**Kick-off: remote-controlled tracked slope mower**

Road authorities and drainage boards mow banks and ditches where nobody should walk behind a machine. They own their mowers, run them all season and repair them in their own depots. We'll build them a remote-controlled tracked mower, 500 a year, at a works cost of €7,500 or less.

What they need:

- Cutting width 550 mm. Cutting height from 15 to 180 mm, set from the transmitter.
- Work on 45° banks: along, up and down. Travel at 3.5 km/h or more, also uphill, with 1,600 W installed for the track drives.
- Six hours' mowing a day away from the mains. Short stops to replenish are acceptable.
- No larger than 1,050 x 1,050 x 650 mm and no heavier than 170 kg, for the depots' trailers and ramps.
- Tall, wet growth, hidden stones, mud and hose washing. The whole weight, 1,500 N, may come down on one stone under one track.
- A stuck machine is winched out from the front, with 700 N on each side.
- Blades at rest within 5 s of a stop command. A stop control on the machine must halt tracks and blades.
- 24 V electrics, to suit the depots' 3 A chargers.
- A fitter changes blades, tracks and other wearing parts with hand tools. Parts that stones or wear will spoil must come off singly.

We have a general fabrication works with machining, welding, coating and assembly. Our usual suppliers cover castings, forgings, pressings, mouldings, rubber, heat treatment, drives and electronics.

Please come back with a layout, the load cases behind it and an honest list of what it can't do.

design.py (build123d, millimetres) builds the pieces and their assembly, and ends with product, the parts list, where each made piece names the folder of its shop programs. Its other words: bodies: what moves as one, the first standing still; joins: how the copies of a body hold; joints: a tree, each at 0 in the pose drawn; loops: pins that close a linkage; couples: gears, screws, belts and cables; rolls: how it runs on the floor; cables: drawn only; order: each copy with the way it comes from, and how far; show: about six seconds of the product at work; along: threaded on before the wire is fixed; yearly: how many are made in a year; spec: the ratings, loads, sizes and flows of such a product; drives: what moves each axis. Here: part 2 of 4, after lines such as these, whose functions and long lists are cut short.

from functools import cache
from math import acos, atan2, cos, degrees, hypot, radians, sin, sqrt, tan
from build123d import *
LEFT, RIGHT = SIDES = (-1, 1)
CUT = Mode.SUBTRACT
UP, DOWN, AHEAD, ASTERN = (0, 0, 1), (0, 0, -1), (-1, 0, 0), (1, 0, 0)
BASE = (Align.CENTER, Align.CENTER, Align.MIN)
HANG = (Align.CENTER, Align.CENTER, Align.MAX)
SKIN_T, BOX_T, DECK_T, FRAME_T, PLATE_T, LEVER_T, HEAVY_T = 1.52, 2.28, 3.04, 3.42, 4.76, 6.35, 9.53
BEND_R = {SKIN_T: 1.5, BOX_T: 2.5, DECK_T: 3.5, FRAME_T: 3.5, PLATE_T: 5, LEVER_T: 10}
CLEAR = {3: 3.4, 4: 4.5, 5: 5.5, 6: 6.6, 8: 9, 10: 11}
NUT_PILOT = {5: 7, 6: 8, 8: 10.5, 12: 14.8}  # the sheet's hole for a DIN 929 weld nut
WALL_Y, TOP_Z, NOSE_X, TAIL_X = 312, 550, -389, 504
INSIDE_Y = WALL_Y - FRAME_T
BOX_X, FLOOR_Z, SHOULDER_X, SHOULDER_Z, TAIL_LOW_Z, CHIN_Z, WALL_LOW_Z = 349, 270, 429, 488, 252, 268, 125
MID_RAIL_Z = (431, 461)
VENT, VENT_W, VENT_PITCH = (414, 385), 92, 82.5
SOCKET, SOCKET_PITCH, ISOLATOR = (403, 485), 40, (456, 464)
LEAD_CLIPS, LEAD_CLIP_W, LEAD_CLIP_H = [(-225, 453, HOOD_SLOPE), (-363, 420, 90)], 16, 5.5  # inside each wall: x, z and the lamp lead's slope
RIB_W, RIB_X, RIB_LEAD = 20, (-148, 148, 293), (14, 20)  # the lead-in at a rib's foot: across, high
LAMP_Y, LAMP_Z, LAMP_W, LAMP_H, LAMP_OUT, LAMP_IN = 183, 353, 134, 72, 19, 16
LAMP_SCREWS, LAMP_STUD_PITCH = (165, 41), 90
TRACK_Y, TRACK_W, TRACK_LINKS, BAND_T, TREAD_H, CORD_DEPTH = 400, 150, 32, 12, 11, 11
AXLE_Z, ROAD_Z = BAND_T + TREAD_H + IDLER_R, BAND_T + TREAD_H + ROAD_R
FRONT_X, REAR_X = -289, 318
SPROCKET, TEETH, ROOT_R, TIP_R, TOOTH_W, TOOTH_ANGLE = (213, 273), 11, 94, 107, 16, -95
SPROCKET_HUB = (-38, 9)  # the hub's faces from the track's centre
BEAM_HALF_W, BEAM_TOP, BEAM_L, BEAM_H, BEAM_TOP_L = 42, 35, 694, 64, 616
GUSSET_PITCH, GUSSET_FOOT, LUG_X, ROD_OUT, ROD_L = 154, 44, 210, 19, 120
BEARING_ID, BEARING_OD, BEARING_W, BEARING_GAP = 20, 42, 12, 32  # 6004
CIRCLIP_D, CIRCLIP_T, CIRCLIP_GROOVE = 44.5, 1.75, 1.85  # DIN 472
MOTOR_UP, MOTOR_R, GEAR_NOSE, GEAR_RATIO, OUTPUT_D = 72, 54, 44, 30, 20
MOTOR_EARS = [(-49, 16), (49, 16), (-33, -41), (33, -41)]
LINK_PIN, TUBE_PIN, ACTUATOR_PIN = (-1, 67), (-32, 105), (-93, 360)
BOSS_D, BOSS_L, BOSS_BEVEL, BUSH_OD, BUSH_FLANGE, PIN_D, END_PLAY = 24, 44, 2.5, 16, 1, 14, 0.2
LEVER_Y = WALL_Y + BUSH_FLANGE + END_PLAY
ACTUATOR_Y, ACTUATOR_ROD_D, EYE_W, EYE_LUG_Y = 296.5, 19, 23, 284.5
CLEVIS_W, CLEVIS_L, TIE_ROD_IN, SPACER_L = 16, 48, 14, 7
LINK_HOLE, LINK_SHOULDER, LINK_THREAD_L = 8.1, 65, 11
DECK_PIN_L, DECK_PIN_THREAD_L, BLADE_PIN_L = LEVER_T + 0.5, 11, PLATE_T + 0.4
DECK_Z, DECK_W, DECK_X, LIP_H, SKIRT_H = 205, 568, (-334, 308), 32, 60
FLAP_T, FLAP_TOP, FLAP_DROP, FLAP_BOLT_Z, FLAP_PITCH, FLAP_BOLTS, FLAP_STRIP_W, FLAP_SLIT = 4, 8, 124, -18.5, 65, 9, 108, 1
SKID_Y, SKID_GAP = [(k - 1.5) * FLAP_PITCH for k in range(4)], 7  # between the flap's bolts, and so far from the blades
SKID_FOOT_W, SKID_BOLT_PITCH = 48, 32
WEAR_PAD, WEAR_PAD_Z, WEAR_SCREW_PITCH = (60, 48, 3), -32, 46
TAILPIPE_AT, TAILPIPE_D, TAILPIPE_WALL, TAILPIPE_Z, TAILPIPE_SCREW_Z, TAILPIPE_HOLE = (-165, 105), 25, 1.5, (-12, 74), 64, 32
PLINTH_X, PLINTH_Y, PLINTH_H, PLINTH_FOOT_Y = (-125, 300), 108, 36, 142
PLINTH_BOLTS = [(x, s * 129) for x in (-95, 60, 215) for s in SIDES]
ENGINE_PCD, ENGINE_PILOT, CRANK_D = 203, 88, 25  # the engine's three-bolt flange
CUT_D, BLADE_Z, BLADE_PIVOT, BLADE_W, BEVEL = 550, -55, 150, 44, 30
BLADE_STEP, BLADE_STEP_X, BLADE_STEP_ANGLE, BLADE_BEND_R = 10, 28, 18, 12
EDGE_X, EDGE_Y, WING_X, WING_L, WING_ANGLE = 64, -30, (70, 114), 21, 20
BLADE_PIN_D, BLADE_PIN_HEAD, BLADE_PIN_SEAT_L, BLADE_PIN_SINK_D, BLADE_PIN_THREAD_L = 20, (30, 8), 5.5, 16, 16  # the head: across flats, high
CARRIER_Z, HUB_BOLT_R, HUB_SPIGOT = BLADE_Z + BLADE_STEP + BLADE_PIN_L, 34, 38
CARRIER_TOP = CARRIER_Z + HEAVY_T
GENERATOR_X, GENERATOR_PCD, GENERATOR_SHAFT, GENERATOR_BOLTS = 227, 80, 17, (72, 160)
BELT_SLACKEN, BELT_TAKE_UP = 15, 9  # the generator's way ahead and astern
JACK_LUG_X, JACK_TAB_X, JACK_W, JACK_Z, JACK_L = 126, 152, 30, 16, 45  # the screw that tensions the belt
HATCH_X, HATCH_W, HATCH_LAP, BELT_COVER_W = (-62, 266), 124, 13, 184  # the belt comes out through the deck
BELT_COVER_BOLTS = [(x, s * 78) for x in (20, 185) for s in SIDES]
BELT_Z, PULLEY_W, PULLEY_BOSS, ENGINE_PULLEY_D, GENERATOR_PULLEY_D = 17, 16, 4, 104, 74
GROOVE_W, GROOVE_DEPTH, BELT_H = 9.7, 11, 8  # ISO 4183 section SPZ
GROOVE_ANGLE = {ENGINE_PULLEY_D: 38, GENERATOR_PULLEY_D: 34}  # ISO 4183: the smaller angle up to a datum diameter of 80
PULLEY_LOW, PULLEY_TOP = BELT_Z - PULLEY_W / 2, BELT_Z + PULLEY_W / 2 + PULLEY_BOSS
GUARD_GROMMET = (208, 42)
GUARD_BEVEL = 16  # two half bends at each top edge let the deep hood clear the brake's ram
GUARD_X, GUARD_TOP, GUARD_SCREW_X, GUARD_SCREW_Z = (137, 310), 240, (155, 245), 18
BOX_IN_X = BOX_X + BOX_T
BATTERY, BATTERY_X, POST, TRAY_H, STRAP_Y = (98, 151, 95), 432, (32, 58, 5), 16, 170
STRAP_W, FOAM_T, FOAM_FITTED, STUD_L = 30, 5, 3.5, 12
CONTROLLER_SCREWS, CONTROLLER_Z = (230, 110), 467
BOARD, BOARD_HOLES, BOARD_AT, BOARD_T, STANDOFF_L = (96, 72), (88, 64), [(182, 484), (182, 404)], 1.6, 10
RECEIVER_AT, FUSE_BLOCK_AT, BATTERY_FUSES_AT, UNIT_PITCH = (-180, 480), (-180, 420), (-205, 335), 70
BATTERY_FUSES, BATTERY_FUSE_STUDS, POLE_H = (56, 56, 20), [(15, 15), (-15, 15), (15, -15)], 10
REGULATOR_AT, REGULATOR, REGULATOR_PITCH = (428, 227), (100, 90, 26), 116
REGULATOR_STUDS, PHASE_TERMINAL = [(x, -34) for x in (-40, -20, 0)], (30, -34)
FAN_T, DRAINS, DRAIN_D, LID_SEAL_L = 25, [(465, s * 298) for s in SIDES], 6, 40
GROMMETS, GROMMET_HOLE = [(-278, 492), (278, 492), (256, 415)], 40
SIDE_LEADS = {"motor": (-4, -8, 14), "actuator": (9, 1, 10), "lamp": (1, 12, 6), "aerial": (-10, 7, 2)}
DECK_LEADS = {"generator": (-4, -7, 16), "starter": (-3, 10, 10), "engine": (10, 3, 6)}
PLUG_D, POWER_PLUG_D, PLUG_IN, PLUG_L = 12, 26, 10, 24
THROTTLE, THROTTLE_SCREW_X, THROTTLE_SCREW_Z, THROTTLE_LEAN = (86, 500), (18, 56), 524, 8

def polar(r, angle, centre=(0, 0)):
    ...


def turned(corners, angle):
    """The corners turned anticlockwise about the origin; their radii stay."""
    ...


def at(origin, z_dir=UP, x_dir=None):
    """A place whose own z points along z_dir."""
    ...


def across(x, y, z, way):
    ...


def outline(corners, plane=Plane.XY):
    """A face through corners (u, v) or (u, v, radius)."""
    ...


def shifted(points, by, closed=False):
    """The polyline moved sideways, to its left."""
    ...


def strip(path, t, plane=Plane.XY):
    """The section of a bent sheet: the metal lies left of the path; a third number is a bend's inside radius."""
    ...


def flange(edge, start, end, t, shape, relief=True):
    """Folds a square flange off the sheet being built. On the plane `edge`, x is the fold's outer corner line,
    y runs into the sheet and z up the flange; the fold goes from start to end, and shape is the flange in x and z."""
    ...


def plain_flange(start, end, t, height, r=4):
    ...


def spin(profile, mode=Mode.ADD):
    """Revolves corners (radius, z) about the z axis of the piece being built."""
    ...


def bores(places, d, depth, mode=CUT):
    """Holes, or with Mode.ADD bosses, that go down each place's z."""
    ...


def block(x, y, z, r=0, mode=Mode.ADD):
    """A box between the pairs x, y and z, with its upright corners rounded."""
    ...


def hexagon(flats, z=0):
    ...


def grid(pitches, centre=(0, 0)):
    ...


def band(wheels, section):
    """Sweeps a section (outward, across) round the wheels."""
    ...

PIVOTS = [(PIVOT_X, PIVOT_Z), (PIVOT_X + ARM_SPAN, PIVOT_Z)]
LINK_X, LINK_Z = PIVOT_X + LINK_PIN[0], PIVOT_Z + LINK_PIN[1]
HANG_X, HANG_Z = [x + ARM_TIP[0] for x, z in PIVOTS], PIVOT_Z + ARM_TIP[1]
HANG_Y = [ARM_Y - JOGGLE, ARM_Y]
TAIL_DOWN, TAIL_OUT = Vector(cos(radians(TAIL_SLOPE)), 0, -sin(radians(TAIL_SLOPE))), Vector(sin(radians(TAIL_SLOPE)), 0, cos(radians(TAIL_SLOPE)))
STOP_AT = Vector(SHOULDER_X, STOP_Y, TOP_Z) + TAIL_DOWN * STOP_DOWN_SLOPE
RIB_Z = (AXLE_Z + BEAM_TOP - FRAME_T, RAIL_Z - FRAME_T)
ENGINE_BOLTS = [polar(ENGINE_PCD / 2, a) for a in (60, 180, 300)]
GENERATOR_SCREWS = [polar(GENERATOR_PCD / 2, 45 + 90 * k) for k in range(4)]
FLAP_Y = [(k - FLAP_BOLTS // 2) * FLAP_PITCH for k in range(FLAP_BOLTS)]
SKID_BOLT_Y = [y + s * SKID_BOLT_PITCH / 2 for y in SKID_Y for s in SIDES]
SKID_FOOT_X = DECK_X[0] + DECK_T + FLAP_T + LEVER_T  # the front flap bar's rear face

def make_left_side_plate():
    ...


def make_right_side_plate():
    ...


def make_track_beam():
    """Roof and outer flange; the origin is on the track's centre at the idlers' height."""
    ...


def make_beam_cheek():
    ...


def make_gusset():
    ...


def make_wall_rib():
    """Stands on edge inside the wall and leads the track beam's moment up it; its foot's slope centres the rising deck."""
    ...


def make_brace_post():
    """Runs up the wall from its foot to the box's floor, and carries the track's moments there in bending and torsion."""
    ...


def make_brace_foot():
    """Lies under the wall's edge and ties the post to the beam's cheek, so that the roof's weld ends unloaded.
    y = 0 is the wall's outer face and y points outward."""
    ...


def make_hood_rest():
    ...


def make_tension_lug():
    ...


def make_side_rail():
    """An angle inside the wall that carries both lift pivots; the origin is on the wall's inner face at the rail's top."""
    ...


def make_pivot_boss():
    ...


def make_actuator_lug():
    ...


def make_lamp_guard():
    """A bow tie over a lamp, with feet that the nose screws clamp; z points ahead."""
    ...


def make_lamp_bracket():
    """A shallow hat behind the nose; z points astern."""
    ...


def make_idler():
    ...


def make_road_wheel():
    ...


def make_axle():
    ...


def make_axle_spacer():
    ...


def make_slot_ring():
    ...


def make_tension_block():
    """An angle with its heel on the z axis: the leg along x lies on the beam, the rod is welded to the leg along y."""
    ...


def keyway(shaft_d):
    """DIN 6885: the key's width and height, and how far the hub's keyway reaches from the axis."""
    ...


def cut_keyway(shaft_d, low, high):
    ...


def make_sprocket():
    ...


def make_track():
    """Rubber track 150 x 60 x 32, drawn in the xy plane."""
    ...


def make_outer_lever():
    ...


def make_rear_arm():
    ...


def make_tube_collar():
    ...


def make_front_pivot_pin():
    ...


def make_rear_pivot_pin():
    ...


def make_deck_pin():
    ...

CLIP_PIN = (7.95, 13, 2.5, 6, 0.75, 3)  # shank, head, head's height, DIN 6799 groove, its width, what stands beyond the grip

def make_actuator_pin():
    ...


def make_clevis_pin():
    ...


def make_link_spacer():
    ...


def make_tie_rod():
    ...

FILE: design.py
def make_belt_cover():
    with BuildPart() as cover:  # shuts the deck's hatch from below
        with BuildSketch():
            with Locations((sum(HATCH_X) / 2, 0)):
                SlotOverall(HATCH_X[1] - HATCH_X[0] + 2 * HATCH_LAP, BELT_COVER_W)
            Circle(HUB_NECK_D / 2 + 3, mode=CUT)
            with Locations(*BELT_COVER_BOLTS):
                Circle(CLEAR[8] / 2, mode=CUT)
        extrude(amount=-BOX_T)
    return cover.part


def make_skid():
    """Stands edge on behind the front flap: it holds the strips down and clear of the blades, and rides over humps before the cutter does."""
    toe, heel = DECK_X[0] + DECK_T + FLAP_T, -CUT_D / 2 - SKID_GAP
    back, notch = SKID_FOOT_X + PLATE_T, FLAP_BOLT_Z - FLAP_BAR_H / 2
    with BuildPart() as skid:
        extrude(outline([(back, -DECK_T), (back, notch), (toe, notch), (toe, -SKIRT_H, 10), (heel, -SKIRT_H, 3), (heel, -DECK_T)], Plane.XZ), LEVER_T / 2, both=True)
    return skid.part


def make_skid_foot():
    """Welded across a skid's front edge; two bolts hold it to the flap bar, so that each skid comes off singly."""
    with BuildPart() as foot:
        with BuildSketch(Plane.YZ):
            RectangleRounded(SKID_FOOT_W, FLAP_BAR_H, 3)
            with Locations(*[(s * SKID_BOLT_PITCH / 2, 0) for s in SIDES]):
                Circle(CLEAR[6] / 2, mode=CUT)
        extrude(amount=PLATE_T)
    return foot.part


COUNTERSINK_D = 9  # for ISO 10642 M4


def make_wear_pad():
    """Screwed to a skirt, it guides the deck between the walls' ribs on a side slope."""
    length, high, t = WEAR_PAD
    with BuildPart() as pad:
        with BuildSketch():
            RectangleRounded(length, high, 6)
        extrude(amount=t)
        with Locations(*[(s * WEAR_SCREW_PITCH / 2, 0, t) for s in SIDES]):
            CounterSinkHole(4.2 / 2, COUNTERSINK_D / 2, counter_sink_angle=90)
    return pad.part


def make_tailpipe():
    """Leads the exhaust down through the deck into the cutter's draught."""
    low, high = TAILPIPE_Z
    with BuildPart() as pipe:
        with BuildSketch(Plane.XY.offset(low)):
            Circle(TAILPIPE_D / 2)
            Circle(TAILPIPE_D / 2 - TAILPIPE_WALL, mode=CUT)
        extrude(amount=high - low)
        bores([across(0, TAILPIPE_D / 2, TAILPIPE_SCREW_Z, 1)], CLEAR[4], 2 * TAILPIPE_WALL)
    return pipe.part


def make_deck_lug():
    foot = DECK_Z - HANG_Z
    with BuildPart() as lug:
        with BuildSketch(Plane.XZ):
            add(outline([(-22, foot), (22, foot), (13, 15, 13), (-13, 15, 13)]))
            Circle(10 / 2, mode=CUT)
        extrude(amount=HEAVY_T / 2, both=True)
    return lug.part


def make_plinth():
    """A hat section that carries engine and generator and houses their belt."""
    t, inner = FRAME_T, PLINTH_Y - FRAME_T
    path = [(-PLINTH_FOOT_Y, 0), (-inner, 0), (-inner, PLINTH_H - t), (inner, PLINTH_H - t), (inner, 0), (PLINTH_FOOT_Y, 0)]
    with BuildPart() as plinth:
        extrude(strip(path, t, Plane.YZ.offset(PLINTH_X[0])), PLINTH_X[1] - PLINTH_X[0])
        bores([(x, y, t) for x, y in PLINTH_BOLTS], CLEAR[8], t)
        bores([across(x, s * PLINTH_Y, GUARD_SCREW_Z, s) for x in GUARD_SCREW_X for s in SIDES], NUT_PILOT[6], t)
        with BuildSketch(Plane.XY.offset(PLINTH_H)):
            Circle(ENGINE_PILOT / 2 + 0.25)
            with Locations(*ENGINE_BOLTS):
                Circle(CLEAR[10] / 2)
            with Locations((GENERATOR_X, 0)):
                with Locations(((BELT_TAKE_UP - BELT_SLACKEN) / 2, 0)):
                    SlotCenterToCenter(BELT_SLACKEN + BELT_TAKE_UP, 96)
                with Locations(*grid(GENERATOR_BOLTS)):
                    Circle(NUT_PILOT[8] / 2)
        extrude(amount=-t, mode=CUT)
    return plinth.part


def make_plinth_end():
    half, high = PLINTH_Y - FRAME_T, PLINTH_H - FRAME_T
    with BuildPart() as end:  # shuts the belt's tunnel
        extrude(outline([(-half, 0.5), (half, 0.5), (half, high, BEND_R[FRAME_T]), (-half, high, BEND_R[FRAME_T])], Plane.YZ), BOX_T / 2, both=True)
    return end.part


def make_jack_lug():
    with BuildPart() as lug:
        with BuildSketch(Plane.YZ):
            add(outline([(-JACK_W / 2, -JACK_Z), (JACK_W / 2, -JACK_Z), (JACK_W / 2, 13, 6), (-JACK_W / 2, 13, 6)]))
            Circle(8 / 2, mode=CUT)
        extrude(amount=LEVER_T)
    return lug.part


def make_generator_plate():
    tab, half = JACK_TAB_X - GENERATOR_X, JACK_W / 2
    with BuildPart() as plate:  # it slides in its slots when the jack screw pushes its tab
        with BuildSketch():
            RectangleRounded(126, 186, 10)
            Circle(15, mode=CUT)
            with Locations(*GENERATOR_SCREWS):
                Circle(CLEAR[6] / 2, mode=CUT)
            with Locations(*grid(GENERATOR_BOLTS, ((BELT_SLACKEN - BELT_TAKE_UP) / 2, 0))):
                SlotCenterToCenter(BELT_SLACKEN + BELT_TAKE_UP, CLEAR[8], mode=CUT)
        extrude(amount=PLATE_T)
        block((tab, -60), (-half, half), (0, PLATE_T))
        flange(Plane((tab, 0, 0), (0, -1, 0), UP), -half, half, PLATE_T, plain_flange(-half, half, PLATE_T, JACK_Z + 10), relief=False)
    return plate.part


def make_generator_guard():
    """A slotted hood that straddles the plinth; its rear wall folds down from the roof."""
    (front, rear), half, t = GUARD_X, PLINTH_Y + SKIN_T, SKIN_T
    knee, fold = BEND_R[t] + t, half - GUARD_BEVEL - 4
    side = [(half, 8), (half, GUARD_TOP - GUARD_BEVEL), (half - GUARD_BEVEL, GUARD_TOP)]
    wall = [(fold, knee), (fold, knee + 3), (PLINTH_Y - 1, GUARD_BEVEL + 8), (PLINTH_Y - 1, GUARD_TOP - PLINTH_H - 4, 4)]
    with BuildPart() as guard:
        extrude(strip(side + [(-y, z) for y, z in side[::-1]], t, Plane.YZ.offset(front)), rear - knee - t - front)
        block((rear - knee - t, rear - knee), (-fold, fold), (GUARD_TOP - t, GUARD_TOP))
        flange(Plane((rear, 0, GUARD_TOP), (0, -1, 0), DOWN), -fold, fold, t, wall + [(-y, *rest) for y, *rest in wall[::-1]], relief=False)
        with BuildSketch(Plane.XZ):
            with Locations((225, 128)):
                with GridLocations(76, 13.5, 2, 8):
                    SlotOverall(58, 7)
            with Locations(*[(x, GUARD_SCREW_Z) for x in GUARD_SCREW_X]):
                Circle(CLEAR[6] / 2)
        extrude(amount=half, both=True, mode=CUT)
        bores([(*GUARD_GROMMET, GUARD_TOP)], GROMMET_HOLE, t)
    return guard.part


FLAP_W, FLAP_BAR_H, FLAP_SLIT_Y = DECK_W - 2 * DECK_T - 4, 20, [(k - 1.5) * FLAP_STRIP_W for k in range(4)]


def make_flap(drop=FLAP_DROP):
    """Belting, slit into five strips below the lip."""
    with BuildPart() as flap:
        with BuildSketch(Plane.YZ):
            add(outline([(-FLAP_W / 2, -drop), (FLAP_W / 2, -drop), (FLAP_W / 2, -FLAP_TOP), (-FLAP_W / 2, -FLAP_TOP)]))
            with Locations(*[(y, FLAP_BOLT_Z) for y in FLAP_Y]):
                Circle(CLEAR[6] / 2, mode=CUT)
            with Locations(*[(y, -drop) for y in FLAP_SLIT_Y]):
                SlotOverall(2 * (drop - LIP_H), FLAP_SLIT, rotation=90, mode=CUT)
        extrude(amount=FLAP_T / 2, both=True)
    return flap.part


def make_rear_flap():
    return make_flap(SKIRT_H)  # the cuttings push it open, and it is too short to reach the blades


def make_flap_bar():
    with BuildPart() as bar:
        with BuildSketch(Plane.YZ):
            RectangleRounded(FLAP_W - 8, FLAP_BAR_H, 3)
            with Locations(*[(y, 0) for y in FLAP_Y + SKID_BOLT_Y]):  # one piece serves both flaps; the rear one has no skids
                Circle(6 / 2, mode=CUT)
        extrude(amount=LEVER_T / 2, both=True)
    return bar.part


def make_pulley(d, bore):
    """The groove's middle lies on z = 0, the boss points up."""
    r, half, root = d / 2, PULLEY_W / 2, GROOVE_W / 2 - GROOVE_DEPTH * tan(radians(GROOVE_ANGLE[d] / 2))
    with BuildPart() as pulley:
        spin([(bore / 2 + 0.5, -half), (r - 0.5, -half), (r, 0.5 - half), (r, -GROOVE_W / 2), (r - GROOVE_DEPTH, -root), (r - GROOVE_DEPTH, root), (r, GROOVE_W / 2),
              (r, half - 0.5), (r - 0.5, half), (bore / 2 + 8, half), (bore / 2 + 8, half + PULLEY_BOSS), (bore / 2 + 0.5, half + PULLEY_BOSS),
              (bore / 2, half + PULLEY_BOSS - 0.5), (bore / 2, 0.5 - half)])
        cut_keyway(bore, -half, half + PULLEY_BOSS)
    return pulley.part


def make_engine_pulley():
    return make_pulley(ENGINE_PULLEY_D, CRANK_D)


def make_generator_pulley():
    return make_pulley(GENERATOR_PULLEY_D, GENERATOR_SHAFT)


HUB_FLANGE, HUB_NECK_D, HUB_TOP, HUB_SPIGOT_L = (86, 10), 40, PULLEY_LOW - CARRIER_TOP, 10


def make_cutter_hub():
    """Its flange's underside lies on z = 0."""
    (d, t), bore, spigot = HUB_FLANGE, CRANK_D / 2, (HUB_SPIGOT - 0.1) / 2
    with BuildPart() as hub:
        spin([(bore, -HUB_SPIGOT_L), (spigot - 0.5, -HUB_SPIGOT_L), (spigot, 0.5 - HUB_SPIGOT_L), (spigot, 0), (d / 2 - 0.5, 0), (d / 2, 0.5), (d / 2, t - 0.5), (d / 2 - 0.5, t),
              (HUB_NECK_D / 2, t, 2), (HUB_NECK_D / 2, HUB_TOP - 1), (HUB_NECK_D / 2 - 1, HUB_TOP), (bore + 0.5, HUB_TOP), (bore, HUB_TOP - 0.5)])
        cut_keyway(CRANK_D, -HUB_SPIGOT_L, HUB_TOP)
        bores([(0, s * HUB_BOLT_R, t) for s in SIDES], 8, t)
    return hub.part


def make_blade_carrier():
    half, waist = 28, 50
    end = BLADE_PIVOT + half
    with BuildPart() as carrier:
        with BuildSketch():
            add(outline([(-end, -half, 24), (0, -waist, 200), (end, -half, 24), (end, half, 24), (0, waist, 200), (-end, half, 24)]))
            Circle((HUB_SPIGOT + 0.2) / 2, mode=CUT)
            with GridLocations(0, 2 * HUB_BOLT_R, 1, 2):
                Circle(8.3 / 2, mode=CUT)
        extrude(amount=HEAVY_T)
        with Locations(*[at((s * BLADE_PIVOT, 0, 0), DOWN) for s in SIDES]):
            CounterSinkHole(NUT_PILOT[12] / 2, BLADE_PIN_SINK_D / 2, counter_sink_angle=90)
    return carrier.part


BLADE_LAND = 0.5


def make_blade():
    """Swings about the z axis. Its root is stepped up, so that the pin's head lies above the cut, and a wing behind the edge lifts the grass."""
    half, tip, r = BLADE_W / 2, CUT_D / 2 - BLADE_PIVOT, BLADE_BEND_R
    foot, run = BLADE_STEP_X + BLADE_STEP / tan(radians(BLADE_STEP_ANGLE)), (PLATE_T - BLADE_LAND) / tan(radians(BEVEL))
    with BuildSketch() as plan:
        add(outline([(0, -half), (EDGE_X - 2, -half), (EDGE_X, EDGE_Y), (tip, EDGE_Y), (tip, half), (0, half)]))
        Circle(half)
        Circle(tip, mode=Mode.INTERSECT)
        Circle((BLADE_PIN_D + 0.6) / 2, mode=CUT)
    with BuildPart() as blade:
        extrude(strip([(-BLADE_W, BLADE_STEP), (BLADE_STEP_X, BLADE_STEP, r), (foot, 0, r), (tip + 5, 0)], PLATE_T, Plane.XZ), BLADE_W, both=True)
        extrude(plan.sketch, BLADE_STEP + PLATE_T, mode=Mode.INTERSECT)
        extrude(strip([(half, 0), (half + 4, 0, r), polar(WING_L, WING_ANGLE, (half + 4, 0))], PLATE_T, Plane.YZ.offset(WING_X[0])), WING_X[1] - WING_X[0])
        extrude(outline([(EDGE_Y, BLADE_LAND), (EDGE_Y, PLATE_T), (EDGE_Y + run, PLATE_T)], Plane.YZ.offset(foot)), tip - foot, mode=CUT)
    return blade.part


BLADE_PIN_SEAT_D, BLADE_PIN_SEAT = NUT_PILOT[12] - 0.05, BLADE_PIN_L + BLADE_PIN_SEAT_L


def make_blade_pin():
    """A hexagon head on z = 0, the blade's journal, a spigot that takes the shear in the carrier, then an M12 end.
    Its shoulder seats on bare steel, at 75 N m, with medium-strength thread lock that is renewed with each blade."""
    journal, seat, tip = (BLADE_PIN_D - 0.04) / 2, BLADE_PIN_SEAT_D / 2, -BLADE_PIN_SEAT - BLADE_PIN_THREAD_L
    with BuildPart() as pin:
        hex_body(*BLADE_PIN_HEAD)
        spin([(0, 1), (journal + 1, 1), (journal + 1, 0), (journal, 0, 0.5), (journal, -BLADE_PIN_L), (seat, -BLADE_PIN_L, 0.5), (seat, 0.5 - BLADE_PIN_SEAT),
              (seat - 0.5, -BLADE_PIN_SEAT), (6, -BLADE_PIN_SEAT), (6, tip + 1), (5, tip), (0, tip)])
    return pin.part


def make_relay_board():
    with BuildPart() as board:
        with BuildSketch():
            Rectangle(*BOARD)
            with Locations(*grid(BOARD_HOLES)):
                Circle(3.2 / 2, mode=CUT)
        extrude(amount=BOARD_T)
    return board.part


# ---------------------------------------------------------------- bought units
def socket(mouth, d=PLUG_D):
    """Sinks the keyed socket for a round plug into the unit being built."""
    bores([mouth], d + 0.2, PLUG_IN)
    with Locations(mouth * Pos(d / 2, 0, -1)):
        Box(3, 2, PLUG_IN, align=HANG)


def make_plug(d=PLUG_D):
    """A sealed plug with its locking ring and boot; z = 0 is its socket's mouth."""
    r, boot = d / 2, PLUG_L - PLUG_IN
    with BuildPart() as plug:
        spin([(0, -PLUG_IN), (r - 0.6, -PLUG_IN), (r, 0.6 - PLUG_IN), (r, 0), (r + 3, 0), (r + 3, 8, 1), (r, 8), (r - 1, boot), (0, boot)])
        block((r - 1.7, r + 1), (-1.2, 1.2), (-PLUG_IN, 0), mode=CUT)
    return plug.part


def fluted_knob(x, y, top, d, high, flutes):
    bores([(x, y, top)], d, high, Mode.ADD)
    bores([(*polar(d / 2 + 2, 360 * k / flutes, (x, y)), top) for k in range(flutes)], 9, high - 4)


def make_gear_case():
    """On the output axis at the wall's outer face; z points outward, y up."""
    half = [(36, -50, 8), (45, -42, 8), (52, -26, 6), (50, -6, 10), (61, 12, 8), (56, 26, 8), (46, 46, 10), (40, 72, 10)]
    with BuildPart() as case:
        extrude(outline(half + [(-x, *rest) for x, *rest in half[::-1]]), 14)
        spin([(0, 14), (30, 14), (24, 20), (22, GEAR_NOSE), (0, GEAR_NOSE)])
        with BuildSketch():
            with Locations((0, MOTOR_UP / 2)):
                SlotCenterToCenter(MOTOR_UP, 72, rotation=90)
        extrude(amount=-22)
        bores([(0, MOTOR_UP, 2.5)], 2 * MOTOR_R, 30, Mode.ADD)
        bores([(x, y, 16) for x, y in ((-44, -22), (44, -22), (-38, 42), (38, 42))], 7, 2, Mode.ADD)
        bores([(0, MOTOR_UP + 43, 2.5)], 9, 2)
        bores([(x, y, 14) for x, y in MOTOR_EARS], 8, 14)
        bores([(0, 0, GEAR_NOSE)], 25.1, GEAR_NOSE + 12)
    return case.part


GLAND_Z, GLAND_OUT = -110, MOTOR_R + 10


def make_drive_motor():
    r = MOTOR_R - 1
    with BuildPart() as motor:  # the cap at its inner end holds the brake
        spin([(0, -27.5), (r, -27.5), (r, -38), (r - 1, -38), (r - 1, -39), (r, -39), (r, -125), (MOTOR_R, -125), (MOTOR_R, -138, 2), (44, -138), (44, -162, 4), (0, -162)])
        bores([across(0, GLAND_OUT, GLAND_Z, 1)], 20, 14, Mode.ADD)
    return motor.part


def cut_keyseat(shaft_d, middle, length):
    w, h, reach = keyway(shaft_d)
    with BuildSketch(Plane.YZ.offset(reach - 0.3 - h)) as seat:
        with Locations((0, middle)):
            SlotOverall(length, w, rotation=90)
    extrude(seat.sketch, h, mode=CUT)


def make_key(shaft_d, length):
    w, h, reach = keyway(shaft_d)
    with BuildPart() as key:  # DIN 6885 A, drawn where it lies in its shaft
        with BuildSketch(Plane.YZ.offset(reach - 0.3 - h)):
            SlotOverall(length, w, rotation=90)
        extrude(amount=h)
    return key.part


OUTPUT_KEY, CRANK_KEY, GENERATOR_KEY = (-15.5, 40), (-4, 56), (BELT_Z + 2.5, 16)  # middle and length


def make_output_shaft():
    """z = 0 is the track's centre."""
    (inner, outer), r = SPROCKET_HUB, OUTPUT_D / 2 - 0.01
    start = WALL_Y - TRACK_Y - 12
    with BuildPart() as shaft:
        spin([(0, start), (12.5, start), (12.5, inner), (r, inner), (r, outer - 1.5), (r - 0.5, outer - 1), (6, outer - 1), (6, outer + 19), (5, outer + 20), (0, outer + 20)])
        cut_keyseat(OUTPUT_D, *OUTPUT_KEY)
    return shaft.part


ACTUATOR_GLAND = at((-16, 0, 55), (1, 0, 1), (0, 1, 0))


def make_actuator_body():
    """The rear eye is the origin; the rod runs out along -x and the motor lies above it."""
    on_axis = lambda x, z: [at((x, 0, z), ASTERN)]
    section = lambda x, half, top, r: outline([(-half, -half, 5), (half, -half, 5), (half, top, r), (-half, top, r)], Plane.YZ.offset(x))
    with BuildPart() as body:
        extrude(outline([(-13, -8), (8, -8, 7), (8, 8, 7), (-13, 8)], Plane.XZ), EYE_W / 2, both=True)
        for start, end, half, top, r in ((-12, -17, 19, 54, 12), (-17, -18, 18.3, 53.3, 12), (-18, -29, 19, 54, 12), (-29, -35, 18, 53, 16),  # cover, seam, gear case
                                         (-35, -44, 18, 17.5, 5), (-44, -126, 17, 16, 5), (-126, -127, 16, 15, 5), (-127, -131, 17, 16, 5)):  # collar, tube, seam, nose cap
            extrude(section(start, half, top, r), end - start)
        for s in SIDES:
            for k in SIDES:  # the tube's flutes
                block((-126, -44), sorted((s * 15.5, s * 18)), sorted((k * 5, k * 8)), mode=CUT)
            block((-126, -44), sorted((s * 5, s * 8)), (-18, -15.5), mode=CUT)
        for x, d, length in ((-35, 37, 4), (-39, 36, 1), (-40, 37, 63), (-103, 36, 1), (-104, 37, 5), (-109, 33, 2)):  # the motor's can between its end shields
            bores(on_axis(x, 35), d, length, Mode.ADD)
        screws = [at((-12, y, z), ASTERN) for y, z in grid((22, 58), (0, 15))]
        bores(screws, 7, 2)
        bores(screws, 5.5, 2, Mode.ADD)
        bores([ACTUATOR_GLAND], 12, 10, Mode.ADD)
        bores(on_axis(-40, 0), ACTUATOR_ROD_D + 0.2, 100)
        bores([across(0, EYE_W, 0, 1)], 8.1, 2 * EYE_W)
    return body.part


def make_actuator_rod():
    with BuildPart() as rod:
        bores([at((100, 0, 0), ASTERN)], ACTUATOR_ROD_D, 109, Mode.ADD)
        bores([across(0, EYE_W, 0, 1)], 8.1, 2 * EYE_W)
    return rod.part


STARTER_STUD, ENGINE_SOCKET, THROTTLE_ARM = (95, 96, 50), (102, 60, 56), (-30, -112, 100)


def make_engine_block():
    """On the crankshaft's axis at the mounting face; the cylinder points ahead."""
    with BuildPart() as engine:
        spin([(0, -3), (ENGINE_PILOT / 2, -3), (ENGINE_PILOT / 2, 0), (76, 0), (86, 30), (86, 52), (90, 52), (90, 60), (82, 60), (78, 138), (0, 138)])
        for x, y in ENGINE_BOLTS:
            extrude(outline(turned([(60, -24), (ENGINE_PCD / 2 + 14, -12, 10), (ENGINE_PCD / 2 + 14, 12, 10), (60, 24)], degrees(atan2(y, x)))), 20)
        block((-196, -60), (-34, 34), (55, 125), 8)
        for k in range(9):  # cooling fins
            block((-163 + 9 * k, -160 + 9 * k), (-52, 52), (42, 134))
        bores([across(-135, -30, 98, 1)], 30, 100, Mode.ADD)  # inlet and carburettor
        bores([(-135, -112, 118)], 44, 54, Mode.ADD)
        bores([across(-140, 70, 80, 1)], 26, 40, Mode.ADD)  # exhaust stub
        bores([(38, 100, 82)], 58, 70, Mode.ADD)  # starter motor
        bores([(74, STARTER_STUD[1], 80)], 26, 46, Mode.ADD)  # its solenoid
        bores([at(STARTER_STUD, ASTERN)], 14, 12, Mode.ADD)
        block((56, ENGINE_SOCKET[0]), (44, 76), (38, 74), 3)  # run relay and the flywheel brake's release
        socket(at(ENGINE_SOCKET, ASTERN))
        bores([(20, -92, 120)], 22, 85, Mode.ADD)  # oil filler
        with Locations(*[Rot(0, 0, angle) * Pos(81, 0, 60) for angle in (200, 220, 240, 260, 305, 325)]):
            Box(10, 4, 46, align=BASE)  # the crankcase's ribs
        x, y, z = THROTTLE_ARM
        block((x - 40, x), (y - 8, -60), (z + 6, z + 8), 3)  # governor plate, the Bowden cable's clamp and the link to the carburettor
        block((x - 14, x), (y - 6, y + 6), (z - 6, z + 6), 2)
        bores([at((x - 30, y, z + 8.5), ASTERN)], 3, 62, Mode.ADD)
        bores([at((x, y, 0), DOWN) for x, y in ENGINE_BOLTS], 10, 20)
        bores([at((0, 0, -3), DOWN)], 32.1, 103)
    return engine.part


def make_engine_cowl():
    """Fan shroud, recoil starter with its grille, air filter and fuel tank."""
    with BuildPart() as cowl:
        extrude(outline([(104, -104, 95), (104, 104, 95), (-70, 104, 80), (-196, 70, 30), (-196, -70, 30), (-70, -104, 80)], Plane.XY.offset(138)), 53)
        fillet(cowl.edges().group_by(Axis.Z)[-1], 12)
        spin([(0, 191), (92, 191), (92, 195), (87, 195), (73, 230, 4), (66, 230), (66, 227), (0, 227)])
        spin([(60, 195), (83, 195), (71, 225), (60, 225)], CUT)
        with Locations(*[Rot(0, 0, 30 + 60 * sector + 8.5 * column) * Pos(80, 0, 199.5 + 7.2 * row) for sector in range(6) for column in range(-2, 3) for row in range(4)]):
            Box(26, 9, 5.6, mode=CUT)
        with Locations((0, 0, 227)):
            with PolarLocations(42, 24):
                Box(24, 4, 8, mode=CUT)  # the slots in its top
        for x, y in [polar(87, angle) for angle in (60, 180, 300)]:  # its three nuts
            bores([(x, y, 215)], 13, 20)
            extrude(Pos(x, y) * hexagon(9, 195), 5)
        with Locations(*[(x, -66, 191) for x in (-96, -84, -72)]):
            Box(6, 22, 5, mode=CUT)
        for (x, y, z), r in ((((-205, -68), (-190, -78), (118, 176)), 13), (((84, 130), (-132, 132), (84, 184)), 12)):
            with BuildPart(mode=Mode.PRIVATE) as vessel:
                block(x, y, z, r + 8)
                fillet(vessel.edges().group_by(Axis.Z)[-1], r)
            add(vessel.part)
        block((-207, -66), (-192, -76), (119, 125), 23)  # the rim of the filter's lid
        fluted_knob(-150, -140, 187, 36, 12, 8)
        fluted_knob(107, -102, 204, 44, 24, 6)  # filler cap
        bores([across(0, 122, 209, 1)], 12, 46, Mode.ADD)  # starter grip
        bores([at((32, 122, 209), ASTERN)], 18, 64, Mode.ADD)
    return cowl.part


OUTLET_D = TAILPIPE_D - 2 * TAILPIPE_WALL - 0.2

OUTLET_SCREW = (TAILPIPE_AT[0], TAILPIPE_AT[1] + OUTLET_D / 2, TAILPIPE_SCREW_Z - PLINTH_H)


def make_silencer():
    outlet = at((*TAILPIPE_AT, 18), DOWN)
    with BuildPart() as silencer:
        block((-195, -75), (70, 140), (40, 128), 20)
        fillet(silencer.edges().group_by(Axis.Z)[-1], 10)
        bores([outlet], OUTLET_D, 22, Mode.ADD)
        bores([outlet], OUTLET_D - 5, 60)
        bores([across(*OUTLET_SCREW, 1)], 4, 4)
    return silencer.part


CRANK_END = CARRIER_Z + 4


def make_crankshaft():
    """In the deck's frame."""
    r = CRANK_D / 2 - 0.01
    with BuildPart() as crank:
        spin([(5, CRANK_END), (r - 1, CRANK_END), (r, CRANK_END + 1), (r, PULLEY_TOP), (16, PULLEY_TOP), (16, PLINTH_H + 100), (0, PLINTH_H + 100), (0, CRANK_END + 30), (5, CRANK_END + 30)])
        cut_keyseat(CRANK_D, *CRANK_KEY)
    return crank.part


GENERATOR_Z, GENERATOR_H, ROTOR = PLINTH_H + PLATE_T, 125, (64, 40, 80)  # the rotor's diameter, foot and top
GENERATOR_SOCKET = (GUARD_GROMMET[0] - DECK_LEADS["generator"][1] - GENERATOR_X, GUARD_GROMMET[1] + DECK_LEADS["generator"][0], GENERATOR_H + 4)  # under its lead's grommet


def make_generator():
    with BuildPart() as case:
        spin([(0, 0), (58, 0), (66, 10), (66, 40), (68, 40), (68, 85), (66, 85), (66, 110), (54, GENERATOR_H), (0, GENERATOR_H)])
        with PolarLocations(66, 18):
            with Locations((0, 0, 25), (0, 0, 98)):
                Box(8, 9, 16, mode=CUT)
        bores([GENERATOR_SOCKET], POWER_PLUG_D + 6, 16, Mode.ADD)
        socket(Pos(GENERATOR_SOCKET), POWER_PLUG_D)
        bores([at((x, y, 0), DOWN) for x, y in GENERATOR_SCREWS], 6, 14)
        bores([at((0, 0, 0), DOWN)], 22.1, 90)
        bores([(0, 0, ROTOR[2] + 0.1)], ROTOR[0] + 1, ROTOR[2] - ROTOR[1] + 0.2)
    return case.part


def make_generator_shaft():
    r, end = GENERATOR_SHAFT / 2 - 0.01, PULLEY_LOW + 0.5
    with BuildPart() as shaft:
        spin([(3, end), (r, end), (r, PULLEY_TOP), (11, PULLEY_TOP), (11, GENERATOR_Z + 90), (0, GENERATOR_Z + 90), (0, end + 16), (3, end + 16)])
        bores([(0, 0, GENERATOR_Z + ROTOR[2])], ROTOR[0], ROTOR[2] - ROTOR[1], Mode.ADD)
        cut_keyseat(GENERATOR_SHAFT, *GENERATOR_KEY)
    return shaft.part


def make_belt():
    narrow = GROOVE_W / 2 - BELT_H * tan(radians(GROOVE_ANGLE[ENGINE_PULLEY_D] / 2))
    with BuildPart() as belt:
        band([(0, 0, ENGINE_PULLEY_D / 2), (GENERATOR_X, 0, GENERATOR_PULLEY_D / 2)], [(-BELT_H, -narrow), (0, -GROOVE_W / 2), (0, GROOVE_W / 2), (-BELT_H, narrow)])
    return belt.part


def make_lamp_base():
    """z = 0 is the nose's outer face, z points ahead."""
    with BuildPart() as base:
        block((-LAMP_W / 2, LAMP_W / 2), (-LAMP_H / 2, LAMP_H / 2), (-LAMP_IN, 4), 10)
        with BuildSketch(Plane.XY.offset(4)):
            for s in SIDES:
                for x, length in ((24, 10.5), (38, 18), (52, 25)):  # the diodes' lenses
                    with Locations((s * x, 0)):
                        SlotOverall(length, 10, rotation=90)
                add(outline([(-50, s * 23), (-14, s * 7), (14, s * 7), (50, s * 23)]))  # the reflectors above and below them
        extrude(amount=8)
        corners = [(x, y, 13) for x, y in grid((LAMP_W - 18, LAMP_H - 18))]
        bores(corners, 8, 9, Mode.ADD)
        bores(corners, 4, 3)
        bores([at((s * LAMP_STUD_PITCH / 2, 0, -LAMP_IN), DOWN) for s in SIDES], 4, 10)
        socket(at((0, 0, -LAMP_IN), DOWN))
    return base.part


def make_lamp_lens():
    with BuildPart() as lens:
        block((-LAMP_W / 2, LAMP_W / 2), (-LAMP_H / 2, LAMP_H / 2), (4, LAMP_OUT), 10)
        fillet(lens.edges().group_by(Axis.Z)[-1], 5)
        block((4 - LAMP_W / 2, LAMP_W / 2 - 4), (4 - LAMP_H / 2, LAMP_H / 2 - 4), (4, LAMP_OUT - 3), 6, CUT)
        with Locations((0, 0, LAMP_OUT - 3)):
            with GridLocations(4, LAMP_H - 16, 26, 2):
                Box(2, 6, 1.6, mode=CUT)  # the fluted borders
    return lens.part


VENT_T = 3


def make_vent():
    corners = [(x, y, VENT_T + 2) for x, y in grid((VENT_PITCH, VENT_PITCH))]
    with BuildPart() as vent:
        with BuildSketch():
            RectangleRounded(VENT_W, VENT_W, 3)
            with GridLocations(3, 0, 25, 1):
                Rectangle(2, 72, mode=CUT)
        extrude(amount=VENT_T + 2)
        block((-39, 39), (-39, 39), (1.5, VENT_T + 2), 2, CUT)
        bores(corners, 12, 2)
        bores(corners, CLEAR[4], VENT_T + 2)
    return vent.part


def fan(x, y, z, width, high):
    """A square fan that stands on z: frame, hub, and blades that reach the frame."""
    block((x - width / 2, x + width / 2), (y - width / 2, y + width / 2), (z, z + high), 4)
    bores([(x, y, z + high)], width - 5, high)
    bores([(x, y, z + high - 1)], 0.4 * width, high - 2, Mode.ADD)
    with Locations(*[Pos(x, y, z + high / 2) * Rot(0, 0, 360 * k / 7) * Pos(width / 3 - 1, 0, 0) * Rot(40, 0, 0) for k in range(7)]):
        Box(width / 3, high * 0.8, 1.2)


def make_fan():
    with BuildPart() as unit:
        fan(0, 0, 0, VENT_W, FAN_T)
        bores([(x, y, FAN_T) for x, y in grid((VENT_PITCH, VENT_PITCH))], CLEAR[4], FAN_T)
    return unit.part


def make_charging_socket():
    with BuildPart() as socket:
        extrude(outline([(-29, 0, 5), (-12, -15, 6), (12, -15, 6), (29, 0, 5), (12, 15, 6), (-12, 15, 6)]), 3)
        block((-14, 14), (-13, 14), (3, 10), 4)  # rubber cap, its hinge and its tab
        bores([at((15, 14, 6), ASTERN)], 7, 30, Mode.ADD)
        block((-4, 4), (-17, -12), (7, 10), 1.5)
        bores([(0, 0, 0)], 24, 26, Mode.ADD)
        bores([(s * SOCKET_PITCH / 2, 0, 3) for s in SIDES], CLEAR[3], 3)
    return socket.part


def make_isolator():
    with BuildPart() as body:
        spin([(0, -34), (18, -34), (18, 0), (23, 0), (22, 6), (5.05, 6), (5.05, -2), (10.05, -2), (10.05, -6), (0, -6)])
        bores([(s * 9, 0, -34) for s in SIDES], 8, 12, Mode.ADD)
    return body.part


def make_isolator_knob():
    with BuildPart() as knob:
        spin([(0, -6), (10, -6), (10, -2.1), (5, -2.1), (5, 6.2), (17, 6.2), (16, 15, 2), (0, 15)])
        extrude(outline([(-7, -14, 5), (7, -14, 5), (12, -3, 20), (5, 14.5, 4), (-5, 14.5, 4), (-12, -3, 20)], Plane.XY.offset(14)), 10)
        fillet(knob.edges().group_by(Axis.Z)[-1], 1.5)
    return knob.part


STOP_TRAVEL, STOP_L = 4, 42


def make_stop_switch():
    with BuildPart() as body:
        spin([(0, -STOP_L), (10, -STOP_L), (10, -16), (11, -16), (11, 0), (15, 0), (15, 12, 1), (6.05, 12), (6.05, -STOP_TRAVEL), (0, -STOP_TRAVEL)])
        socket(at((0, 0, -STOP_L), DOWN))
    return body.part


def make_stop_button():
    with BuildPart() as button:
        spin([(0, 0), (6, 0), (6, 12 + STOP_TRAVEL), (12, 12 + STOP_TRAVEL), (13, 22), (20, 25), (20, 31, 3), (0, 33)])
    return button.part


THROTTLE_W, THROTTLE_FERRULE = 24, 24


def make_throttle():
    """The lever's pivot is the origin, on the pad's face; y points inboard."""
    screws = [across(x - THROTTLE[0], THROTTLE_W, THROTTLE_SCREW_Z - THROTTLE[1], 1) for x in THROTTLE_SCREW_X]
    with BuildPart() as body:
        extrude(outline([(-86, -20, 14), (-40, -25, 80), (14, -20, 14), (14, 31, 5), (-86, 31, 5)], Plane.XZ), -THROTTLE_W)
        for z in (-12, -4, 4):
            block((-78, 4), (0, 1), (z, z + 3), mode=CUT)
        block((-88, 16), (THROTTLE_W / 2 - 0.5, THROTTLE_W / 2 + 0.5), (-26, -18), mode=CUT)  # the seam between its halves
        bores([at((THROTTLE_FERRULE, THROTTLE_W / 2, 0), ASTERN)], 9, 12, Mode.ADD)
        bores(screws, CLEAR[5], THROTTLE_W)
        bores([across(0, THROTTLE_W, 0, 1)], 10.1, 16)
    return body.part


def make_throttle_lever():
    with BuildPart() as lever:
        bores([across(0, THROTTLE_W + 8, 0, 1)], 10, 24, Mode.ADD)
        extrude(outline([(-9, -9, 8), (9, -9, 8), (5, 55), (-5, 55)], Plane.XZ.offset(-THROTTLE_W - 8)), -4)
        bores([(0, THROTTLE_W + 10, 74)], 14, 26, Mode.ADD)
        fillet(lever.edges().group_by(Axis.Z)[-1], 3)
    return lever.part


def make_battery():
    depth, length, high = BATTERY
    with BuildPart() as battery:
        block((-depth / 2, depth / 2), (-length / 2, length / 2), (0, high), 4)
        fillet(battery.edges().filter_by(Plane.XY), 2)
        bores([(POST[0], s * POST[1], high + POST[2]) for s in SIDES], 12, POST[2], Mode.ADD)
    return battery.part


def make_strap_pad():
    """Lines the strap's top and legs. It is drawn free, and the batteries squeeze it by 30%."""
    half, r = BATTERY[1] + FOAM_FITTED - FOAM_T, 0.5
    with BuildPart() as pad:
        extrude(strip([(-half, -60), (-half, -FOAM_T, r), (half, -FOAM_T, r), (half, -60)], FOAM_T, Plane.YZ), STRAP_W / 2, both=True)
    return pad.part


def make_tray_pad():
    with BuildPart() as pad:  # lines a lip of the tray, squeezed like the strap's
        block((-FOAM_T, 0), (10 - BATTERY[1], BATTERY[1] - 10), (TRAY_H - 12, TRAY_H))
    return pad.part


def make_cover_seal():
    """Stuck to the wall, it closes the slot beside the lid between the box's flange and the cover's ear. It is drawn free, and the lid squeezes it."""
    with BuildPart() as seal:
        Box(LID_SEAL_L, FOAM_T, FOAM_T, align=BASE)
    return seal.part


def make_controller():
    """On the box's wall: x across, y up, z astern."""
    with BuildPart() as case:
        block((-100, 100), (-65, 65), (0, 44), 8)
        for x, y in grid(CONTROLLER_SCREWS):
            block(sorted((0.8 * x, 1.07 * x)), (y - 8, y + 8), (0, 8), 3)
        fan(-60, 10, 44, 60, 12)
        block((-75, 75), (-60, -42), (44, 54), 2)  # terminals
        bores([(x, y, 8) for x, y in grid(CONTROLLER_SCREWS)], 5, 8)
    return case.part


def make_eared_unit(size, studs=(), pitch=UNIT_PITCH):
    """A small cased unit with a screw ear at each end; its studs wear rubber boots."""
    length, width, high = size
    with BuildPart() as unit:
        block((-pitch / 2 - 6, pitch / 2 + 6), (-7, 7), (0, 3), 3)
        block((-length / 2, length / 2), (-width / 2, width / 2), (0, high), 3)
        if studs:
            bores([(x, y, high + POLE_H) for x, y in studs], 12, POLE_H, Mode.ADD)
        bores([(s * pitch / 2, 0, 3) for s in SIDES], CLEAR[4], 3)
    return unit.part


def make_regulator():
    """A fan blows down on its fins, which lie along the box's draught."""
    (length, width, high), (x, y), fins = REGULATOR, PHASE_TERMINAL, 28
    with BuildPart() as regulator:
        add(make_eared_unit(REGULATOR, REGULATOR_STUDS, REGULATOR_PITCH))
        block((x - 16, x + 16), (y - 10, y + 10), (high, high + POLE_H), 2)
        with Locations((0, 13, high)):
            with GridLocations(6, 0, 16, 1):
                Box(2, 62, fins, align=BASE)
        fan(0, 13, high + fins, 60, 12)
    return regulator.part


def make_grommet(t, leads):
    """Its skin is pierced for the leads and closes round them; z = 0 is the sheet's middle."""
    r = GROMMET_HOLE / 2
    half = [(0, 1), (r - 3, 1), (r - 3, t / 2 + 3, 1), (r + 2, t / 2 + 3, 1), (r + 2, t / 2), (r, t / 2)]
    with BuildPart() as grommet:
        spin(half + [(u, -z, *rest) for u, z, *rest in half[::-1]])
        for x, y, d in leads.values():
            bores([(x, y, 1)], d, 2)
    return grommet.part


def make_cable_tie():
    """Round the middle rail and the conduits behind it; y = 0 is the wall's outer face."""
    low, high = MID_RAIL_Z
    inside = [(0, high), (0, low), (FRAME_T + 6, low), (FRAME_T + 13, low + 6), (FRAME_T + 13, high - 7), (FRAME_T + 6, high)]
    with BuildPart() as tie:
        with BuildSketch(Plane.YZ):
            add(outline(shifted(inside, -1.2, closed=True)))
            add(outline(inside), mode=CUT)
        extrude(amount=2.3, both=True)
    return tie.part


def make_cable_clip():
    """Stuck inside a wall, it holds a lamp's lead clear of the rocker. The lead snaps in from above and runs along x."""
    half, d = LEAD_CLIP_W / 2, SIDE_LEADS["lamp"][2]
    with BuildPart() as clip:
        block((-half, half), (-half, half), (0, 2), 2)
        with BuildSketch(Plane.YZ):
            with Locations((0, LEAD_CLIP_H)):
                Circle(d / 2 + 1.5)
                Circle(d / 2, mode=CUT)
                Rectangle(d - 1.5, d, align=(Align.CENTER, Align.MIN), mode=CUT)
        extrude(amount=5, both=True)
    return clip.part


# ---------------------------------------------------------------- standard parts
FLATS = {4: 7, 5: 8, 6: 10, 8: 13, 10: 16, 12: 18}


def shank(d, length):
    spin([(0, 0), (d / 2, 0), (d / 2, 0.6 - length), (d / 2 - 0.6, -length), (0, -length)])


def hex_body(flats, high, z=0):
    extrude(hexagon(flats, z), high)
    r, edge = flats / 2, flats / 16
    spin([(r, z + high), (1.2 * r, z + high - 1.3 * edge), (1.2 * r, z + high)], CUT)


@cache
def make_hex_bolt(d, length):
    with BuildPart() as bolt:
        hex_body(FLATS[d], {6: 4, 8: 5.3, 10: 6.4}[d])
        shank(d, length)
    return bolt.part


def make_link_bolt():
    tip = -LINK_SHOULDER - LINK_THREAD_L
    with BuildPart() as bolt:  # its nut stops on the shoulder, so that rod and clevis swing freely on a plain shank
        hex_body(FLATS[8], 5.3)
        spin([(0, 0), (3.99, 0), (3.99, 0.3 - LINK_SHOULDER), (3.7, -LINK_SHOULDER), (3, -LINK_SHOULDER), (3, tip + 0.6), (2.4, tip), (0, tip)])
    return bolt.part


@cache
def make_flange_bolt(length):
    with BuildPart() as bolt:  # DIN 6921 M6
        hex_body(FLATS[6], 6)
        spin([(0, 0), (6.5, 0), (6.5, 1), (4.5, 2), (0, 2)])
        shank(6, length)
    return bolt.part


@cache
def make_button_screw(d, length):
    head, high, key = {5: (9.5, 2.75, 3), 6: (10.5, 3.3, 4), 8: (14, 4.4, 5)}[d]
    with BuildPart() as screw:
        spin([(0, 0), (head / 2, 0), (head / 2, 0.15 * high), (0.36 * head, 0.8 * high, 0.45 * head), (0.22 * head, high), (0, high)])
        extrude(hexagon(key, high), -0.6 * high, mode=CUT)
        shank(d, length)
    return screw.part


@cache
def make_cap_screw(d, length):
    head, key = {5: (8.5, 4), 6: (10, 5), 8: (13, 6)}[d]
    with BuildPart() as screw:
        spin([(0, 0), (head / 2, 0), (head / 2, 0.9 * d), (head / 2 - 0.1 * d, d), (0, d)])
        extrude(hexagon(key, d), -0.55 * d, mode=CUT)
        shank(d, length)
    return screw.part


@cache
def make_pan_screw(d, length):
    head, high = {3: (5.6, 2.4), 4: (8, 3.1)}[d]
    with BuildPart() as screw:
        spin([(0, 0), (head / 2, 0), (head / 2, high, 0.55 * high), (0, high)])
        with Locations((0, 0, high)):
            Box(d, 0.2 * d, high, mode=CUT)
            Box(0.2 * d, d, high, mode=CUT)
        shank(d, length)
    return screw.part


def make_countersunk_screw():
    with BuildPart() as screw:
        spin([(0, 0), (4.48, 0), (2, -2.48), (2, -7.6), (1.6, -8), (0, -8)])
        extrude(hexagon(2.5), -1.8, mode=CUT)
    return screw.part


def make_set_screw():
    with BuildPart() as screw:
        shank(6, 8)
        extrude(hexagon(3), -3, mode=CUT)
    return screw.part


def make_threaded_rod():
    with BuildPart() as rod:
        shank(12, ROD_L)
    return rod.part


@cache
def make_stud(d):
    with BuildPart() as stud:
        spin([(0, 0), (d / 2, 0), (d / 2, STUD_L - 0.5), (d / 2 - 0.5, STUD_L), (0, STUD_L)])
    return stud.part


NUT_H, WASHER_T = {4: 3.2, 5: 4.7, 6: 5.2, 8: 6.8, 10: 8.4, 12: 10.8}, {5: 1, 6: 1.6, 8: 1.6, 10: 2, 12: 2.5}
WELD_NUT = {5: (10, 4, 0.6), 6: (11, 5, 0.7), 8: (14, 6.5, 0.9), 12: (19, 10, 1.25)}  # DIN 929: across flats, height, the pilot's height


@cache
def make_nut(d, insert=False):
    top = {4: 5, 5: 6.2, 6: 7, 8: 9.2, 10: 11.4, 12: 14.4}[d] if insert else NUT_H[d]
    with BuildPart() as nut:
        hex_body(FLATS[d], NUT_H[d])
        if insert:
            spin([(0, NUT_H[d]), (0.47 * FLATS[d], NUT_H[d]), (0.4 * FLATS[d], top), (0, top)])
        bores([(0, 0, top)], d, top)
    return nut.part


def make_panel_nut(d, flats):
    with BuildPart() as nut:
        hex_body(flats, 5)
        bores([(0, 0, 5)], d, 5)
    return nut.part


@cache
def make_ring(bore, outside, high):
    with BuildPart() as ring:
        Cylinder(outside / 2, high, align=BASE)
        Cylinder(bore / 2, high, align=BASE, mode=CUT)
    return ring.part


@cache
def make_bearing_ring(bore, outside):
    with BuildPart() as ring:
        add(make_ring(bore, outside, BEARING_W))
        chamfer([edge for edge in ring.edges().filter_by(GeomType.CIRCLE) if round(2 * edge.radius) in (BEARING_ID, BEARING_OD)], 0.6)
    return ring.part


def make_washer(d):
    return make_ring({5: 5.3, 6: 6.4, 8: 8.4, 10: 10.5, 12: 13}[d], 2 * d, WASHER_T[d])


@cache
def make_weld_nut(d):
    flats, high, pilot = WELD_NUT[d]
    with BuildPart() as nut:
        hex_body(flats, high)
        bores([(0, 0, 0)], NUT_PILOT[d] - 0.1, pilot, Mode.ADD)
        bores([(0, 0, high)], d, high + pilot)
    return nut.part


def make_bush():
    r = (BUSH_OD + 0.04) / 2  # as sold, for an H7 seat
    with BuildPart() as bush:
        spin([(PIN_D / 2, -12), (r - 0.4, -12), (r, -11), (r, 0), (11, 0), (11, BUSH_FLANGE), (PIN_D / 2, BUSH_FLANGE)])
    return bush.part


def make_circlip():
    with BuildPart() as clip:
        with BuildSketch():
            Circle(CIRCLIP_D / 2)
            with Locations((1, 0)):
                Circle(19, mode=CUT)
            with Locations((CIRCLIP_D / 2, 0)):
                Rectangle(12, 9, mode=CUT)
        extrude(amount=CIRCLIP_T)
    return clip.part


def make_e_clip():
    with BuildPart() as clip:
        with BuildSketch():
            Circle(6)
            Circle(CLIP_PIN[3] / 2, mode=CUT)
            add(outline([(0, 2.6), (2, 2.6), (6.5, 2), (6.5, -2), (2, -2.6), (0, -2.6)]), mode=CUT)
        extrude(amount=0.7)
    return clip.part


def make_clevis():
    """DIN 71752 G 8 x 32: the pin lies along y at the origin, the rod comes from +x."""
    half = CLEVIS_W / 2
    with BuildPart() as clevis:
        extrude(outline([(-10, -half, 7), (CLEVIS_L - 10, -half), (CLEVIS_L - 10, half), (-10, half, 7)], Plane.XZ), half, both=True)
        bores([at((CLEVIS_L, 0, 0), ASTERN)], 14, 10, Mode.ADD)
        block((-11, CLEVIS_L - 16), (-4, 4), (-half, half), mode=CUT)
        bores([at((CLEVIS_L, 0, 0), ASTERN)], 8, 16)
        bores([across(0, half, 0, 1)], 8.05, CLEVIS_W)
    return clevis.part


# ---------------------------------------------------------------- where the copies go
WHEELS = [(s, x, z) for s in SIDES for x, z in ((FRONT_X, AXLE_Z), (0, ROAD_Z), (REAR_X, AXLE_Z))]
WHEEL_SIDES = [(x, s * TRACK_Y, z, way) for s, x, z in WHEELS for way in SIDES]
# Each tensioner: the beam's face that it lies on, the way that face looks, the end of the beam, and its axle
TENSIONERS = [(s * TRACK_Y + way * BEAM_HALF_W, way, end, x) for s in SIDES for end, x in zip(SIDES, (FRONT_X, REAR_X)) for way in SIDES]
ROAD_FACES = [(s * TRACK_Y + way * BEAM_HALF_W, way) for s in SIDES for way in SIDES]
PIVOT_ENDS = [(x, s, z) for s in SIDES for x, z in PIVOTS]
HANGERS = [(x, s, y) for s in SIDES for x, y in zip(HANG_X, HANG_Y)]
ACTUATOR_TILT = degrees(atan2(LINK_Z - ACTUATOR_PIN[1], ACTUATOR_PIN[0] - LINK_X))
WIDE_WASHER, HUB_WASHER, NUT_WASHER, END_WASHER = (10.5, 30, 2.5), (10.5, 46, 4), (13, 30, 3), (6.6, 22, 2)
LINK_END_Y = LEVER_Y + LEVER_T - LINK_SHOULDER
FLAP_X = [x - s * (DECK_T + FLAP_T / 2) for s, x in zip(SIDES, DECK_X)]
PAD_Y = LEVER_T - INSIDE_Y
IN_WALL = [at((BOX_X + BOX_T / 2, y, z), (s, 0, 0), (0, s, 0)) for (y, z), s in zip(GROMMETS, (LEFT, RIGHT, RIGHT))]
IN_GUARD = at((*GUARD_GROMMET, DECK_Z + GUARD_TOP - SKIN_T / 2), UP, (0, 1, 0))
ON_STOP = at(STOP_AT, tuple(TAIL_OUT), (0, 1, 0))
ON_CLIPS = [[at((x, s * INSIDE_Y, z), (0, -s, 0), (cos(radians(slope)), 0, sin(radians(slope)))) for x, z, slope in LEAD_CLIPS] for s in SIDES]
ON_ACTUATORS = [Pos(ACTUATOR_PIN[0], s * ACTUATOR_Y, ACTUATOR_PIN[1]) * Rot(0, ACTUATOR_TILT, 0) for s in SIDES]


def on_wall(y, z, out=0):
    return at((BOX_IN_X + out, y, z), ASTERN)


def on_deck(x=0, y=0, z=0, way=UP):
    return at((x, y, DECK_Z + z), way)


def on_side(place, s=LEFT, out=0):
    return across(place[0], s * (WALL_Y + out), place[1], s)


if __name__ == "__main__":
    def facing(way):
        return Rot(0, 0, 90 - 90 * way)

    def on_sprocket(s, out=0):
        return at((SPROCKET[0], s * (TRACK_Y + out), SPROCKET[1]), (0, s, 0), (cos(radians(TOOTH_ANGLE)), 0, sin(radians(TOOTH_ANGLE))))

    def on_gear_case(s):
        return at((SPROCKET[0], s * WALL_Y, SPROCKET[1]), (0, s, 0), (-s, 0, 0))

    beam, cheek, gusset, tension_lug, rail = make_track_beam(), make_beam_cheek(), make_gusset(), make_tension_lug(), make_side_rail()
    wall_rib, brace_post, brace_foot, hood_rest, skid, wear_pad = make_wall_rib(), make_brace_post(), make_brace_foot(), make_hood_rest(), make_skid(), make_wear_pad()
    plug, link_bolt, pad_screw, cover_seal = make_plug(), make_link_bolt(), make_countersunk_screw(), make_cover_seal()
    boss, actuator_lug, lamp_guard, lamp_bracket = make_pivot_boss(), make_actuator_lug(), make_lamp_guard(), make_lamp_bracket()
    idler, road_wheel, axle, axle_spacer, slot_ring = make_idler(), make_road_wheel(), make_axle(), make_axle_spacer(), make_slot_ring()
    tension_block, tension_rod, sprocket, track, circlip = make_tension_block(), make_threaded_rod(), make_sprocket(), make_track(), make_circlip()
    gear_case, drive_motor, output_shaft, output_key = make_gear_case(), make_drive_motor(), make_output_shaft(), make_key(OUTPUT_D, OUTPUT_KEY[1])
    outer_lever, rear_arm, collar, link_spacer, tie_rod = make_outer_lever(), make_rear_arm(), make_tube_collar(), make_link_spacer(), make_tie_rod()
    front_pin, rear_pin, deck_pin, blade_pin = make_front_pivot_pin(), make_rear_pivot_pin(), make_deck_pin(), make_blade_pin()
    actuator_pin, clevis_pin, e_clip, clevis, bush, set_screw = make_actuator_pin(), make_clevis_pin(), make_e_clip(), make_clevis(), make_bush(), make_set_screw()
    actuator_body, actuator_rod, deck_lug, plinth_end = make_actuator_body(), make_actuator_rod(), make_deck_lug(), make_plinth_end()
    flap_bar, blade, weld_nut, lamp_base, lamp_lens = make_flap_bar(), make_blade(), make_weld_nut(8), make_lamp_base(), make_lamp_lens()
    vent, battery, relay_board, grommet, cable_tie = make_vent(), make_battery(), make_relay_board(), make_grommet(BOX_T, SIDE_LEADS), make_cable_tie()
    cable_clip, skid_foot = make_cable_clip(), make_skid_foot()

    assembly = Compound(children=[
        Pos(0, -WALL_Y, 0) * make_left_side_plate(),  # Left side plate-1
        Pos(0, WALL_Y, 0) * make_right_side_plate(),  # Right side plate-1
        *[Pos(0, s * TRACK_Y, AXLE_Z) * facing(-s) * beam for s in SIDES],  # Track beam
        *[Pos(0, s * (TRACK_Y - BEAM_HALF_W + FRAME_T / 2), AXLE_Z) * cheek for s in SIDES],  # Beam cheek
        *[Pos(k * GUSSET_PITCH, s * WALL_Y, AXLE_Z + BEAM_TOP) * facing(s) * gusset for s in SIDES for k in (-1, 0, 1)],  # Gusset
        *[Pos(x, s * INSIDE_Y, RIB_Z[0]) * facing(-s) * wall_rib for s in SIDES for x in RIB_X],  # Wall rib
